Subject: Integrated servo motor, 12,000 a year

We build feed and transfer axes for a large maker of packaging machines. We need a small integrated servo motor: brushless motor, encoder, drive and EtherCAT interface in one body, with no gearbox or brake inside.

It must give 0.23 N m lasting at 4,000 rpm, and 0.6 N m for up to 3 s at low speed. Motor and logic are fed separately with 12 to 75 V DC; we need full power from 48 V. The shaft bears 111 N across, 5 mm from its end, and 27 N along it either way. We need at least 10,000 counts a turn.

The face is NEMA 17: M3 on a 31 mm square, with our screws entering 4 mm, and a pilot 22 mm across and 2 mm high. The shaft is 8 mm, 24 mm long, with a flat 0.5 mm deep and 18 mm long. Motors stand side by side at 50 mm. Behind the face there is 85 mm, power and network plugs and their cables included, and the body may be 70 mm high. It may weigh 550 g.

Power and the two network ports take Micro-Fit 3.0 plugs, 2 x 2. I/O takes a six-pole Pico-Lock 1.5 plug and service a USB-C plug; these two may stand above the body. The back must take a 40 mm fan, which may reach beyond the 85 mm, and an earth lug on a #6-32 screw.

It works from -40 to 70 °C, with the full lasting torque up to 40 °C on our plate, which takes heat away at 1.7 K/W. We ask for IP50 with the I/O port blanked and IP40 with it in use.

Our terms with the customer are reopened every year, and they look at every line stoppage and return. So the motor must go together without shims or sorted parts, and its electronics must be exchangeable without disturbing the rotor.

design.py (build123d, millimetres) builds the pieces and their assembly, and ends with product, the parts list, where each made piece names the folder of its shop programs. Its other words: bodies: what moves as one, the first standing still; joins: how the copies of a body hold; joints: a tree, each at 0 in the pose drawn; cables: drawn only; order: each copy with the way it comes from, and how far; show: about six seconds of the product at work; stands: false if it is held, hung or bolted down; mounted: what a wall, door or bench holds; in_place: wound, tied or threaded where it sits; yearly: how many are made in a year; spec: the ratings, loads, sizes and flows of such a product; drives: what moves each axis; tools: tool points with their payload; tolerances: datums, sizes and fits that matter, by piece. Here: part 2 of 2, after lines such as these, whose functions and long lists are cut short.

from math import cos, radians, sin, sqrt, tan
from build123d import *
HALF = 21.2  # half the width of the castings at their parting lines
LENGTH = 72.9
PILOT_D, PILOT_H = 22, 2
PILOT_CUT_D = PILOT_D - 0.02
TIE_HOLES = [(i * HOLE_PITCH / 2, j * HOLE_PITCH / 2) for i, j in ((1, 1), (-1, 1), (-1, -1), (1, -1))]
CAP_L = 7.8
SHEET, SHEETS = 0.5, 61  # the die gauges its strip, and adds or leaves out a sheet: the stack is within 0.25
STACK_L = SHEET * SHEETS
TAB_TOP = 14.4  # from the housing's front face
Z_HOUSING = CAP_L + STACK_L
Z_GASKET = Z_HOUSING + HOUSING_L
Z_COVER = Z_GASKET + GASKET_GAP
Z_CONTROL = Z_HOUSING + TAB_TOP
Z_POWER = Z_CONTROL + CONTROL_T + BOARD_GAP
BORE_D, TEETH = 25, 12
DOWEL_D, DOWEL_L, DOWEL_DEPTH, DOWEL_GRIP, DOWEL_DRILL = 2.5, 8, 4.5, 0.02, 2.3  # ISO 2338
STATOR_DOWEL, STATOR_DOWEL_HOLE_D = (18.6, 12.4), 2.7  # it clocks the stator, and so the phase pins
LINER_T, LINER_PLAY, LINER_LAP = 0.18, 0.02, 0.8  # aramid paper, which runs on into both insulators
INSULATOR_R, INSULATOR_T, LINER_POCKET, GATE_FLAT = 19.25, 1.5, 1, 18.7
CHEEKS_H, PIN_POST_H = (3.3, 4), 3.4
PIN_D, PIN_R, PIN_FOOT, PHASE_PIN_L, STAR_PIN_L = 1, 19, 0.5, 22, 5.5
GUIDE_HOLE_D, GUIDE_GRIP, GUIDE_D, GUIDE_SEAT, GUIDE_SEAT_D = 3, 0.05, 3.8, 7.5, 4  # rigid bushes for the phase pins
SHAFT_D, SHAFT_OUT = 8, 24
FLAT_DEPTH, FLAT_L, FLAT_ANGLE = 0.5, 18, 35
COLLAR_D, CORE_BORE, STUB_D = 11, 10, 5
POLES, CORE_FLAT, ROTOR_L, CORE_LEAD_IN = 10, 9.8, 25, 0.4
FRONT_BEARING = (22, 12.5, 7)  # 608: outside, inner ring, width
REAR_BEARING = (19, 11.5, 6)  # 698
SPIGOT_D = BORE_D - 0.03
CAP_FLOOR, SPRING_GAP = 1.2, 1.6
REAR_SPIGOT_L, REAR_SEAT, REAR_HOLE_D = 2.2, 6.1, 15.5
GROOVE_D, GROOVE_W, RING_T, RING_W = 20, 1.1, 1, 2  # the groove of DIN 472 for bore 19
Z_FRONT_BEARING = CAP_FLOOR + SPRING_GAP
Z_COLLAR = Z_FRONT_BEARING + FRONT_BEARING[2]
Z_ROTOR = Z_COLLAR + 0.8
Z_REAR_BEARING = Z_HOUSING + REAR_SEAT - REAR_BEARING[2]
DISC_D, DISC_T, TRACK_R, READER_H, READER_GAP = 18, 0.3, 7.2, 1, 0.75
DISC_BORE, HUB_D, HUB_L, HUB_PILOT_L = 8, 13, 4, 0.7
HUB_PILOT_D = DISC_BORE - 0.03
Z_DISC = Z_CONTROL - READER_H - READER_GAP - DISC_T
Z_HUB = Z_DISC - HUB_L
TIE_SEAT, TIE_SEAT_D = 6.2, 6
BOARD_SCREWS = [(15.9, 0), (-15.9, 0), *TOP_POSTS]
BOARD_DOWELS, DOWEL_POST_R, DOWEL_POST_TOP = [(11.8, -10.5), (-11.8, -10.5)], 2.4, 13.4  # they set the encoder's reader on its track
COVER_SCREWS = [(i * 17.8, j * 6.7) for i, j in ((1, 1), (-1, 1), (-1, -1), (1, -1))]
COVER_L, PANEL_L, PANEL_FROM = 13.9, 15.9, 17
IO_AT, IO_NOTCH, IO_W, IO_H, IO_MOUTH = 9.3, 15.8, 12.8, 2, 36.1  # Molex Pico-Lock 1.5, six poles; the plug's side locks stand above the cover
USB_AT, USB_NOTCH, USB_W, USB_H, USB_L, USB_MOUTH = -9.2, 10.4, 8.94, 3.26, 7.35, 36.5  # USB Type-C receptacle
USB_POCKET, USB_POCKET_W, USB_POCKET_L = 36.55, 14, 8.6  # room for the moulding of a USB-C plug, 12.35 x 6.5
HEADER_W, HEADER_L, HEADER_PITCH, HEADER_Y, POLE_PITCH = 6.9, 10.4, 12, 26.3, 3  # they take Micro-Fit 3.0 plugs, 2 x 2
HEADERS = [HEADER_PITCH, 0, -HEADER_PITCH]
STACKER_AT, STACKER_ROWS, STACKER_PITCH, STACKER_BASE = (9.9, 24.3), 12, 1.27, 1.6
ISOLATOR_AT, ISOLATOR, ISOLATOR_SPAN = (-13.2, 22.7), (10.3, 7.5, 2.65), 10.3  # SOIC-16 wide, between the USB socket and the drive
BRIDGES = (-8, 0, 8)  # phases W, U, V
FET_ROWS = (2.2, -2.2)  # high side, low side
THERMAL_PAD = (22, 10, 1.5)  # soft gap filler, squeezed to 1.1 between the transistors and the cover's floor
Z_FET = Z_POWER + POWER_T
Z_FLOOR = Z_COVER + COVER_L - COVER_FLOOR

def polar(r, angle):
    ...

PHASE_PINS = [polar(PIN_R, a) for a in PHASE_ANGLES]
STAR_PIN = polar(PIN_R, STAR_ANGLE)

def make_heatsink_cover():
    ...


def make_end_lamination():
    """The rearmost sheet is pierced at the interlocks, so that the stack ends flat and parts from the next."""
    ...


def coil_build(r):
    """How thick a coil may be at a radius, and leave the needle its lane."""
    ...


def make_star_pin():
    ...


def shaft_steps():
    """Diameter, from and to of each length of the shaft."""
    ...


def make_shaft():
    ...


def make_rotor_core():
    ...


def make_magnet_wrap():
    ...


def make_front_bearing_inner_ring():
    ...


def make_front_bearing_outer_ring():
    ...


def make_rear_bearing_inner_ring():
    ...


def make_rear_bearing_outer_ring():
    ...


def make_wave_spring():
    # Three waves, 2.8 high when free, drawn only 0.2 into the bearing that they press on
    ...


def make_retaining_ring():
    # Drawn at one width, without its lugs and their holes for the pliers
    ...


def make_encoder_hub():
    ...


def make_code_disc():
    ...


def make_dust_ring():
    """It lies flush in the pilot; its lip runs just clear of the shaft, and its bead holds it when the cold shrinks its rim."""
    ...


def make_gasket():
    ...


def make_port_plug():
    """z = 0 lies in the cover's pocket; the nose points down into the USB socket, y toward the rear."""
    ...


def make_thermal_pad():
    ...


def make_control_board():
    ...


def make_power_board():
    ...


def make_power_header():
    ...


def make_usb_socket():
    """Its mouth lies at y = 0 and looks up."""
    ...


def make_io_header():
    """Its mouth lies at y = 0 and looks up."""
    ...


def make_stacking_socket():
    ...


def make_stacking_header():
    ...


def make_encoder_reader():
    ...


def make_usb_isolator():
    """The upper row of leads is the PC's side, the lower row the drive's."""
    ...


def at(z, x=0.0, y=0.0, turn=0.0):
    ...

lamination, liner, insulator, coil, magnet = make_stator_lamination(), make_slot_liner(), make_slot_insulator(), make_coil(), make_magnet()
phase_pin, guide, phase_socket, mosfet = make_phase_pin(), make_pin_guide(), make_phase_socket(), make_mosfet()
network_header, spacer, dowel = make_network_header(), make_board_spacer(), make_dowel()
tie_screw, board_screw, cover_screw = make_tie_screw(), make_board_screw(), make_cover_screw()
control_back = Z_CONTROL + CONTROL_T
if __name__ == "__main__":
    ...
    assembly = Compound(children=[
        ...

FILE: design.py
        at(Z_COVER) * make_heatsink_cover(),  # Heatsink cover-1
        *[at(CAP_L + k * SHEET, turn=90 * k) * lamination for k in range(SHEETS - 1)],  # Stator lamination
        at(Z_HOUSING - SHEET) * make_end_lamination(),  # End lamination-1
        *[at(CAP_L - LINER_LAP, turn=k * 360 / TEETH) * liner for k in range(TEETH)],  # Slot liner
        at(Z_HOUSING) * insulator,  # Slot insulator-1
        at(CAP_L) * Rot(0, 180, 0) * insulator,  # Slot insulator-2
        *[at(CAP_L + STACK_L / 2, turn=k * 360 / TEETH) * coil for k in range(TEETH)],  # Coil
        *[at(Z_HOUSING + PIN_FOOT, x, y) * phase_pin for x, y in PHASE_PINS],  # Phase pin
        at(Z_HOUSING + PIN_FOOT, *STAR_PIN) * make_star_pin(),  # Star pin-1
        *[at(Z_HOUSING + GUIDE_SEAT, x, y) * guide for x, y in PHASE_PINS],  # Pin guide
        at(Z_HOUSING + DOWEL_DEPTH - DOWEL_L, *STATOR_DOWEL) * dowel,  # Dowel-1
        at(Z_HOUSING + DOWEL_POST_TOP - DOWEL_DEPTH, *BOARD_DOWELS[0]) * dowel,  # Dowel-2
        at(Z_HOUSING + DOWEL_POST_TOP - DOWEL_DEPTH, *BOARD_DOWELS[1]) * dowel,  # Dowel-3
        at(0, turn=FLAT_ANGLE) * make_shaft(),  # Shaft-1
        at(Z_ROTOR) * make_rotor_core(),  # Rotor core-1
        *[at(Z_ROTOR, turn=k * 360 / POLES) * magnet for k in range(POLES)],  # Magnet
        at(Z_ROTOR) * make_magnet_wrap(),  # Magnet wrap-1
        at(Z_FRONT_BEARING) * make_front_bearing_inner_ring(),  # Front bearing inner ring-1
        at(Z_FRONT_BEARING) * make_front_bearing_outer_ring(),  # Front bearing outer ring-1
        at(Z_REAR_BEARING) * make_rear_bearing_inner_ring(),  # Rear bearing inner ring-1
        at(Z_REAR_BEARING) * make_rear_bearing_outer_ring(),  # Rear bearing outer ring-1
        at(CAP_FLOOR) * make_wave_spring(),  # Wave spring-1
        at(Z_REAR_BEARING - GROOVE_W) * make_retaining_ring(),  # Retaining ring-1
        at(Z_HUB) * make_encoder_hub(),  # Encoder hub-1
        at(Z_DISC) * make_code_disc(),  # Code disc-1
        at(-PILOT_H) * make_dust_ring(),  # Dust ring-1
        at(Z_GASKET) * make_gasket(),  # Gasket-1
        at(Z_CONTROL) * make_control_board(),  # Control board-1
        at(Z_CONTROL, HEADERS[0], HEADER_Y) * make_power_header(),  # Power header-1
        *[at(Z_CONTROL, x, HEADER_Y) * network_header for x in HEADERS[1:]],  # Network header
        at(Z_CONTROL - READER_H, TRACK_R) * make_encoder_reader(),  # Encoder reader-1
        at(control_back, USB_AT, USB_MOUTH) * make_usb_socket(),  # USB socket-1
        at(control_back, *ISOLATOR_AT) * make_usb_isolator(),  # USB isolator-1
        at(control_back, IO_AT, IO_MOUTH) * make_io_header(),  # IO header-1
        at(control_back, *STACKER_AT) * make_stacking_socket(),  # Stacking socket-1
        at(Z_POWER) * make_power_board(),  # Power board-1
        at(Z_POWER, *STACKER_AT) * make_stacking_header(),  # Stacking header-1
        *[at(Z_POWER, x, y) * phase_socket for x, y in PHASE_PINS],  # Phase socket
        *[at(Z_FET, x, y) * mosfet for x in BRIDGES for y in FET_ROWS],  # MOSFET
        *[at(control_back, x, y) * spacer for x, y in BOARD_SCREWS],  # Board spacer
        at(Z_FLOOR - THERMAL_PAD[2]) * make_thermal_pad(),  # Thermal pad-1
        at(control_back + USB_H / 2, USB_AT, USB_POCKET + 0.1) * Rot(-90, 0, 180) * make_port_plug(),  # Port plug-1
        *[at(Z_HOUSING + TIE_SEAT, x, y) * tie_screw for x, y in TIE_HOLES],  # Tie screw, thread lock
        *[at(Z_FET, x, y) * board_screw for x, y in BOARD_SCREWS],  # Board screw, thread lock
        *[at(Z_COVER + COVER_L, x, y) * cover_screw for x, y in COVER_SCREWS],  # Cover screw
    ])


# ---- Product
def copies(name, count):
    return [f"{name}-{k + 1}" for k in range(count)]


def world(x, y, z):
    return [round(z, 2), round(x, 2), round(y + HALF, 2)]


def link(lane, start, end, from_pin=False, to_pin=False):
    """Magnet wire over the rear end turns, on a circle of radius lane, from one angle to another."""
    way, z = (1 if end > start else -1), Z_HOUSING + CHEEKS_H[1] + 0.4
    on_coil = Z_HOUSING + INSULATOR_T + coil_build(lane) + 0.15
    along = lambda a: [0, round(-way * sin(radians(a)), 3), round(way * cos(radians(a)), 3)]
    outward = lambda a, sign: [0, round(sign * cos(radians(a)), 3), round(sign * sin(radians(a)), 3)]
    first = ["frame", world(*polar(PIN_R - 0.6, start), z), outward(start, -1)] if from_pin else ["frame", world(*polar(lane, start), on_coil), along(start)]
    last = ["frame", world(*polar(PIN_R - 0.6, end), z), outward(end, 1)] if to_pin else ["frame", world(*polar(lane, end), on_coil), along(end)]
    between = [["frame", world(*polar(lane, a), z), along(a)] for a in range(start + way * 30, end, way * 30)]
    return {"d": 0.5, "finish": "copper", "through": [first, *between, last]}


def lead(angle):
    """From a phase pin or the star pin over the cheek to the coil on the same tooth."""
    down = lambda dz: [dz, round(-cos(radians(angle)), 3), round(-sin(radians(angle)), 3)]
    return {"d": 0.5, "finish": "copper", "through": [["frame", world(*polar(PIN_R - 0.6, angle), Z_HOUSING + CHEEKS_H[1] + 0.4), down(0)], ["frame", world(*polar(15.5, angle), Z_HOUSING + INSULATOR_T + coil_build(15.5) + 0.15), down(-0.5)]]}


def bought(name, grams, finish, material, **more):
    return {"bought": name, "grams": grams, "finish": finish, "material": material, **more}


def put(names, way, travel):
    return {"put": [names] if isinstance(names, str) else names, "from": way, "travel": travel}


FRONT, REAR, ABOVE = [-1, 0, 0], [1, 0, 0], [0, 0, 1]
LAMINATIONS = copies("Stator lamination", SHEETS - 1) + ["End lamination-1"]
COILS, MAGNETS, GUIDES, DOWELS = copies("Coil", TEETH), copies("Magnet", POLES), copies("Pin guide", 3), copies("Dowel", 3)
PINS = copies("Phase pin", 3) + ["Star pin-1"]
CONTROL_FRONT = ["Power header-1", *copies("Network header", 2), "Encoder reader-1"]
CONTROL_BACK = ["USB socket-1", "USB isolator-1", "IO header-1", "Stacking socket-1"]
POWER_FRONT = ["Stacking header-1", *copies("Board spacer", len(BOARD_SCREWS)), *copies("Phase socket", 3)]
POWER_BACK = copies("MOSFET", 6)

product = {
    "name": "Integrated servo motor, NEMA 17, EtherCAT",
    "yearly": 12000,
    "pieces": {
        # Its sides are painted black; the finish named is that of the flange and pilot, which are turned bright afterwards
        "Front cap": {"folder": "front_cap", "material": "aluminium A380", "finish": "aluminium",
                      "threads": [{"male": False, "d": 3, "pitch": 0.5, "from": [x, y, CAP_L], "to": [x, y, 0]} for x, y in TIE_HOLES]},
        "Rear housing": {"folder": "rear_housing", "material": "aluminium A380", "finish": "black paint"},
        "Heatsink cover": {"folder": "heatsink_cover", "material": "aluminium A380", "finish": "black paint"},
        "Stator lamination": {"folder": "stator_lamination", "material": "electrical steel M400-50A", "finish": "blackened steel"},
        "End lamination": {"folder": "end_lamination", "material": "electrical steel M400-50A", "finish": "blackened steel"},
        "Pin guide": {"folder": "pin_guide", "material": "PA6-GF30", "finish": "black plastic"},
        "Slot insulator": {"folder": "slot_insulator", "material": "PA6-GF30", "finish": "black plastic"},
        "Shaft": {"folder": "shaft", "material": "stainless steel 303", "finish": "stainless steel"},
        "Rotor core": {"folder": "rotor_core", "material": "sintered steel", "finish": "blackened steel"},  # phosphated, with a bare bore
        "Encoder hub": {"folder": "encoder_hub", "material": "aluminium 6061-T6", "finish": "aluminium"},
        "Dust ring": {"folder": "dust_ring", "material": "silicone", "finish": "#3a3a3c rubber"},
        "Gasket": {"folder": "gasket", "material": "silicone", "finish": "#9aa0aa plastic"},  # translucent, so that the lamps shine through
        "Port plug": {"folder": "port_plug", "material": "silicone", "finish": "#d4d4d2 plastic"},
        "Thermal pad": {"folder": "thermal_pad", "material": "silicone", "finish": "#8fa8c8 plastic"},  # filled with ceramic, 3 W/m K
        "Control board": {"folder": "control_board", "material": "FR4", "finish": "green plastic"},
        "Power board": {"folder": "power_board", "material": "FR4", "finish": "green plastic"},
        "Slot liner": bought("aramid slot paper 0.18, class H, cut to length and creased", 0.1, "#e6dcc0 plastic", "aramid paper", flexible=True),
        "Coil": bought("enamelled copper wire 0.45 mm, class H, 24 turns", 2.7, "copper", "copper"),
        "Phase pin": bought("terminal pin 1 x 22, tinned brass", 0.15, "tin", "brass C260"),
        "Star pin": bought("terminal pin 1 x 5.5, tinned brass", 0.04, "tin", "brass C260"),
        "Dowel": {"bought": "ISO2338 2.5x8"},
        "Magnet": bought("NdFeB N42SH loaf magnet 25 x 6 x 2.2", 2.3, "nickel", "NdFeB"),
        "Magnet wrap": bought("resin-filled glass banding tape 25 x 0.15", 0.5, "#c9b77a plastic", "glass tape"),
        # Both bearings are ordered with two shields and radial play C3, because their seats and the warm shaft widen the inner rings
        "Front bearing inner ring": {"bought": "BEARING 608"},
        "Front bearing outer ring": {"bought": "BEARING 608"},
        "Rear bearing inner ring": {"bought": "BEARING 698"},
        "Rear bearing outer ring": {"bought": "BEARING 698"},
        "Wave spring": bought("wave spring, overlap type, that clings in a bore of 22, 16.4 x 22 x 0.3, free height 2.8, 62 N at 1.6", 0.4, "blackened steel", "spring steel", flexible=True),
        "Retaining ring": bought("internal retaining ring (circlip) JV 19, inverted lugs, 1 thick", 0.7, "blackened steel", "spring steel", flexible=True),
        "Code disc": bought("reflective encoder code disc 18 x 8, 400 lines", 0.5, "chrome", "stainless steel 304"),
        "Encoder reader": bought("reflective optical encoder AEDR-9820, 3 channels, 3.3 V", 0.05, "black plastic", "epoxy"),
        "Power header": bought("3.0 mm header 2 x 2 for Micro-Fit 3.0 plugs, black, 250 V 8.5 A", 0.9, "black plastic", "LCP"),
        "Network header": bought("3.0 mm header 2 x 2, blue, keyed for the network", 0.9, "#2f6aa8 plastic", "LCP"),
        "USB socket": bought("USB-C receptacle GCT USB4110", 0.8, "nickel", "stainless steel 304"),
        "USB isolator": bought("USB isolator ADuM3160, SOIC-16 wide", 0.4, "black plastic", "epoxy"),
        "IO header": bought("Pico-Lock 1.5 header, 6 poles, 504050-0691", 0.3, "black plastic", "LCP"),
        "Stacking socket": bought("board-to-board socket 2 x 12, 1.27 mm, 1.5 A a pin", 0.4, "black plastic", "LCP"),
        "Stacking header": bought("board-to-board header 2 x 12, 1.27 mm, 1.5 A a pin", 0.4, "black plastic", "LCP"),
        "Phase socket": bought("pin receptacle for 1 mm pins, funnel entry, 8 A", 0.05, "gold", "brass C360"),
        "MOSFET": bought("MOSFET CSD19537Q3, 100 V 50 A", 0.03, "black plastic", "epoxy"),
        "Board spacer": bought("solder-on spacer 5 x 2.7 x 5, tinned steel", 0.55, "tin", "steel"),
        "Tie screw, thread lock": {"bought": "ISO4762 M3x40"},
        "Board screw, thread lock": {"bought": "ISO7380 M2.5x12"},
        "Cover screw": {"bought": "ISO7045 M2.5x16", "finish": "blackened steel"},
    },
    "bodies": {"frame": ["Rear housing-1"],
               "rotor": ["Shaft-1", "Rotor core-1", *MAGNETS, "Magnet wrap-1", "Front bearing inner ring-1", "Rear bearing inner ring-1", "Encoder hub-1", "Code disc-1"]},
    "joins": [
        *[[a, b, "press"] for a, b in zip(LAMINATIONS, LAMINATIONS[1:])],  # the interlocks
        *[[pin, "Slot insulator-1", "glue"] for pin in PINS],
        *[[name, "Rear housing-1", "press"] for name in GUIDES + DOWELS],
        *[[name, insulator, "tie"] for name in COILS for insulator in copies("Slot insulator", 2)],  # wound round both, then varnished
        ["Rotor core-1", "Shaft-1", "press"],  # shrunk on hot, before the magnets are bonded
        *[[name, "Shaft-1", "press"] for name in ("Front bearing inner ring-1", "Rear bearing inner ring-1")],
        ["Encoder hub-1", "Shaft-1", "glue"],  # retaining compound
        *[[name, "Rotor core-1", "glue"] for name in MAGNETS],
        *[["Magnet wrap-1", name, "glue"] for name in MAGNETS],
        ["Code disc-1", "Encoder hub-1", "glue"],
        *[[name, "Control board-1", "solder"] for name in CONTROL_FRONT + CONTROL_BACK],
        *[[name, "Power board-1", "solder"] for name in POWER_FRONT + POWER_BACK],
        ["Thermal pad-1", "Heatsink cover-1", "glue"],  # it sticks by its own tack
        ["Dust ring-1", "Front cap-1", "snap"],
        ["Port plug-1", "USB socket-1", "press"],
    ],
    "joints": [{"name": "shaft", "type": "hinge", "on": "frame", "moves": "rotor", "at": world(0, 0, Z_FRONT_BEARING), "axis": [1, 0, 0]}],
    # 0.11 N m an ampere rms: 2.1 A lasting, 5.5 A at peak. 96 W at 4,000 rpm, which takes 48 V or more.
    # The lasting rating loses 23 W. It holds up to 40 C on a plate that takes 1.7 K/W, and falls to half the torque at low speed at 70 C.
    # The drive trips at 92 C beside the bridge, when the cover is near 80 C, and works the winding's heat out from its currents: the peak lasts 3 s, which adds 25 K.
    # The peak power is 109 W, so the peak torque holds only up to 1,700 rpm
    "drives": [{"joint": "shaft", "by": ["Coil-1", "Rotor core-1"], "rated": 0.23, "peak": 0.6, "speed": 24000, "brake": False}],
    "tools": [{"on": "Shaft-1", "at": world(0, 0, -SHAFT_OUT + 5), "payload_kg": 11.3}],  # it lifts nothing; this is its rating of 111 N across the shaft
    # Rails: motor 12 to 75 V, 3.5 A, power header pins 3 and 2, through the stacking connector, a 5 A fuse and the soft start to the bridge.
    #   Logic 12 to 75 V, 0.25 A, pins 4 and 1, through a 1 A fuse and 3.3 ohm; the higher rail feeds the converters for 10 V, 0.3 A (gates) and 3.3 V, 0.5 A.
    #   Braking returns its energy to the supply. Where that can't take it, the bridge shorts the windings at 80 V, and they take it.
    # Earth: the cover's earth boss, the bare seats on the two tabs, the housing, and through the tie screws the front cap.
    # Motor: three half bridges on the power board, phase sockets and pins (8 A), then the wires below; star point on the fourth pin.
    #   Coils by their tooth's angle and sense: U +60 -30 -240 +210, V +300 -270 +90 -120, W +180 -150 +330 -0.
    #   The wires are the coils' own; their ends are wrapped and soldered on the pins. All links are drawn at one height
    # Encoder: the reader stands on the control board, at 3.3 V. Thermistor: beside the bridge, through the stacking connector.
    # Brake, limit and home switches are outside, on the I/O header. The machine's stop button cuts the motor rail; logic stays on.
    #   The two I/O points, both network ports and the USB service port are isolated from the rails.
    #   The PC's 5 V feeds the USB isolator's near side, the drive's 3.3 V its far side; the socket's ground and shell join only the near side.
    "cables": [
        lead(60), link(14.5, 60, 30), link(14.5, 30, -120), link(14.5, 240, 210), link(14.5, 210, 120, to_pin=True),
        lead(300), link(15.5, 300, 270), link(15.5, 270, 90), link(15.5, 90, 120), lead(120),
        link(16.5, 240, 180, from_pin=True), link(16.5, 180, 150), link(16.5, 150, 330), link(16.5, 330, 360), link(16.5, 0, 120, to_pin=True),
    ],
    "order": [
        # The die builds the stack: its last station presses each blank onto the pack below, and turns the pack a quarter. Then the bore is honed.
        {"group": "stack", "steps": [{"put": LAMINATIONS[-1:]}, *[put(name, FRONT, 5) for name in LAMINATIONS[-2::-1]]]},
        {"group": "stator", "steps": [
            {"put": ["@stack"]},
            put("Slot insulator-2", FRONT, 5), put(copies("Slot liner", TEETH), REAR, 35), put("Slot insulator-1", REAR, 5), put(PINS, REAR, 8),
            *[{"put": [name], "in_place": "wound"} for name in COILS]]},
        {"group": "rotor", "steps": [
            {"put": ["Shaft-1"]}, put("Rotor core-1", REAR, 45),
            *[put(name, [0, *polar(1, k * 360 / POLES)], 10) for k, name in enumerate(MAGNETS)],
            {"put": ["Magnet wrap-1"], "in_place": "wound"},
            put(["Front bearing inner ring-1", "Front bearing outer ring-1"], FRONT, 40)]},
        {"group": "cap", "steps": [{"put": ["Front cap-1"]}, put("Dust ring-1", FRONT, 6), put("Wave spring-1", REAR, 12)]},
        {"group": "cover", "steps": [{"put": ["Heatsink cover-1"]}, put("Thermal pad-1", FRONT, 15)]},
        {"group": "encoder", "steps": [{"put": ["Encoder hub-1"]}, put("Code disc-1", REAR, 5)]},
        {"group": "control", "steps": [{"put": ["Control board-1"]}, put(CONTROL_FRONT, FRONT, 5), put(CONTROL_BACK, REAR, 5)]},
        {"group": "power", "steps": [{"put": ["Power board-1"]}, put(POWER_FRONT, FRONT, 5), put(POWER_BACK, REAR, 8)]},
        {"put": ["Rear housing-1"]},
        put(DOWELS[0], FRONT, 6), put(DOWELS[1:], REAR, 6),
        put(["Rear bearing inner ring-1", "Rear bearing outer ring-1"], FRONT, 12),
        put("Retaining ring-1", FRONT, 5),
        put("@stator", FRONT, 28),
        put(GUIDES, REAR, 20),
        put("@rotor", FRONT, 52),
        put("@cap", FRONT, 38),
        put(copies("Tie screw, thread lock", 4), REAR, 50),
        put("@encoder", REAR, 10),  # held by a gauge that bridges the two tabs
        put("Gasket-1", REAR, 16),
        put("@control", REAR, 22),  # a fork backs the gasket's pad from the front
        put("@power", REAR, 10),
        put(copies("Board screw, thread lock", len(BOARD_SCREWS)), REAR, 15),
        put("@cover", REAR, 16),
        put(copies("Cover screw", 4), REAR, 26),
        put("Port plug-1", ABOVE, 6),
    ],
    "show": [{"move": {"shaft": 90}, "seconds": 0.7}, {"move": {"shaft": 180}, "seconds": 0.7}, {"move": {"shaft": -180}, "seconds": 1.2},
             {"move": {"shaft": 1080}, "seconds": 2.4, "steady": True}, {"move": {"shaft": 720}, "seconds": 1}],
    "tolerances": {
        "Front cap": {"general": "ISO 2768-mK", "datums": [[0, 20, CAP_L], [0, SPIGOT_D / 2, CAP_L + 0.5]],
                      "features": [{"at": [0, 0, Z_FRONT_BEARING + 3], "d": FRONT_BEARING[0], "size": "H7", "position": 0.03, "ra": 0.8},
                                   {"at": [0, SPIGOT_D / 2, CAP_L + 0.5], "size": "js7"},
                                   {"at": [0, FRONT_BEARING[0] / 2 - 2, CAP_FLOOR], "place": 0.05},
                                   {"at": [0, PILOT_CUT_D / 2, -1], "size": "js8", "position": 0.08}]},
        "Rear housing": {"general": "ISO 2768-mK", "datums": [[0, -20.2, 0], [0, SPIGOT_D / 2, -1]],
                         "features": [{"at": [0, 0, REAR_SEAT - 3], "d": REAR_BEARING[0], "size": "H7", "position": 0.03, "ra": 0.8},
                                      {"at": [0, SPIGOT_D / 2, -1], "size": "js7"},
                                      {"at": [0, REAR_BEARING[0] / 2 - 0.7, REAR_SEAT], "place": 0.05},
                                      *[{"at": [side * (HALF - 1.5), 0, TAB_TOP], "place": 0.05} for side in (1, -1)],
                                      *[{"at": [x, y, z], "d": DOWEL_D - DOWEL_GRIP, "size": "H7", "position": 0.06}
                                        for (x, y), z in zip([STATOR_DOWEL, *BOARD_DOWELS], (2, DOWEL_POST_TOP - 2, DOWEL_POST_TOP - 2))],
                                      *[{"at": [x, y, GUIDE_SEAT - 1], "d": GUIDE_HOLE_D, "position": 0.1} for x, y in PHASE_PINS],
                                      *[{"at": [x, y, TAB_TOP - 2], "d": 2.5, "position": 0.1} for x, y in BOARD_SCREWS]]},
        **{name: {"features": [{"at": [BORE_D / 2, 0, SHEET / 2], "size": "H8"}]} for name in ("Stator lamination", "End lamination")},  # honed in the finished stack
        "Shaft": {"general": "ISO 2768-fH",
                  "features": [{"at": [0, diameter / 2, (z0 + z1) / 2], "size": "js5", "ra": 0.4} for diameter, z0, z1 in (shaft_steps()[k] for k in (1, 3, 4))]
                  + [{"at": [0, SHAFT_D / 2 + 0.4, z], "place": 0.05} for z in (Z_COLLAR, Z_REAR_BEARING)]},
        "Encoder hub": {"general": "ISO 2768-fH",
                        "features": [{"at": [0, 0, HUB_L / 2], "d": STUB_D, "size": "H7"}, {"at": [0, HUB_PILOT_D / 2, HUB_L + 0.2], "size": "js7", "position": 0.03}]},
        "Rotor core": {"features": [{"at": [0, 0, ROTOR_L / 2], "d": CORE_BORE, "size": "JS6"}]},
    },
    "stands": False,
    "mounted": ["Front cap-1"],
    "spec": {
        "grams": 480,
        "size": [LENGTH + SHAFT_OUT, 2 * HALF, None],
        "mates": [["Front cap-1", "NEMA 17"]],
        "volts": 75, "watts": 120, "celsius": [-40, 70], "rpm": 4000,
        "ip": 50,  # with the I/O port blanked; open, as it is drawn, or in use it is IP40
        "loads": [{"on": "Shaft-1", "newtons": 111, "way": [0, 0, -1], "at": world(0, 0, -SHAFT_OUT + 5)},
                  {"on": "Shaft-1", "newtons": 27, "way": FRONT, "at": world(0, 0, -SHAFT_OUT)},
                  {"joint": "shaft", "newton_metres": 0.6}],
    },
}
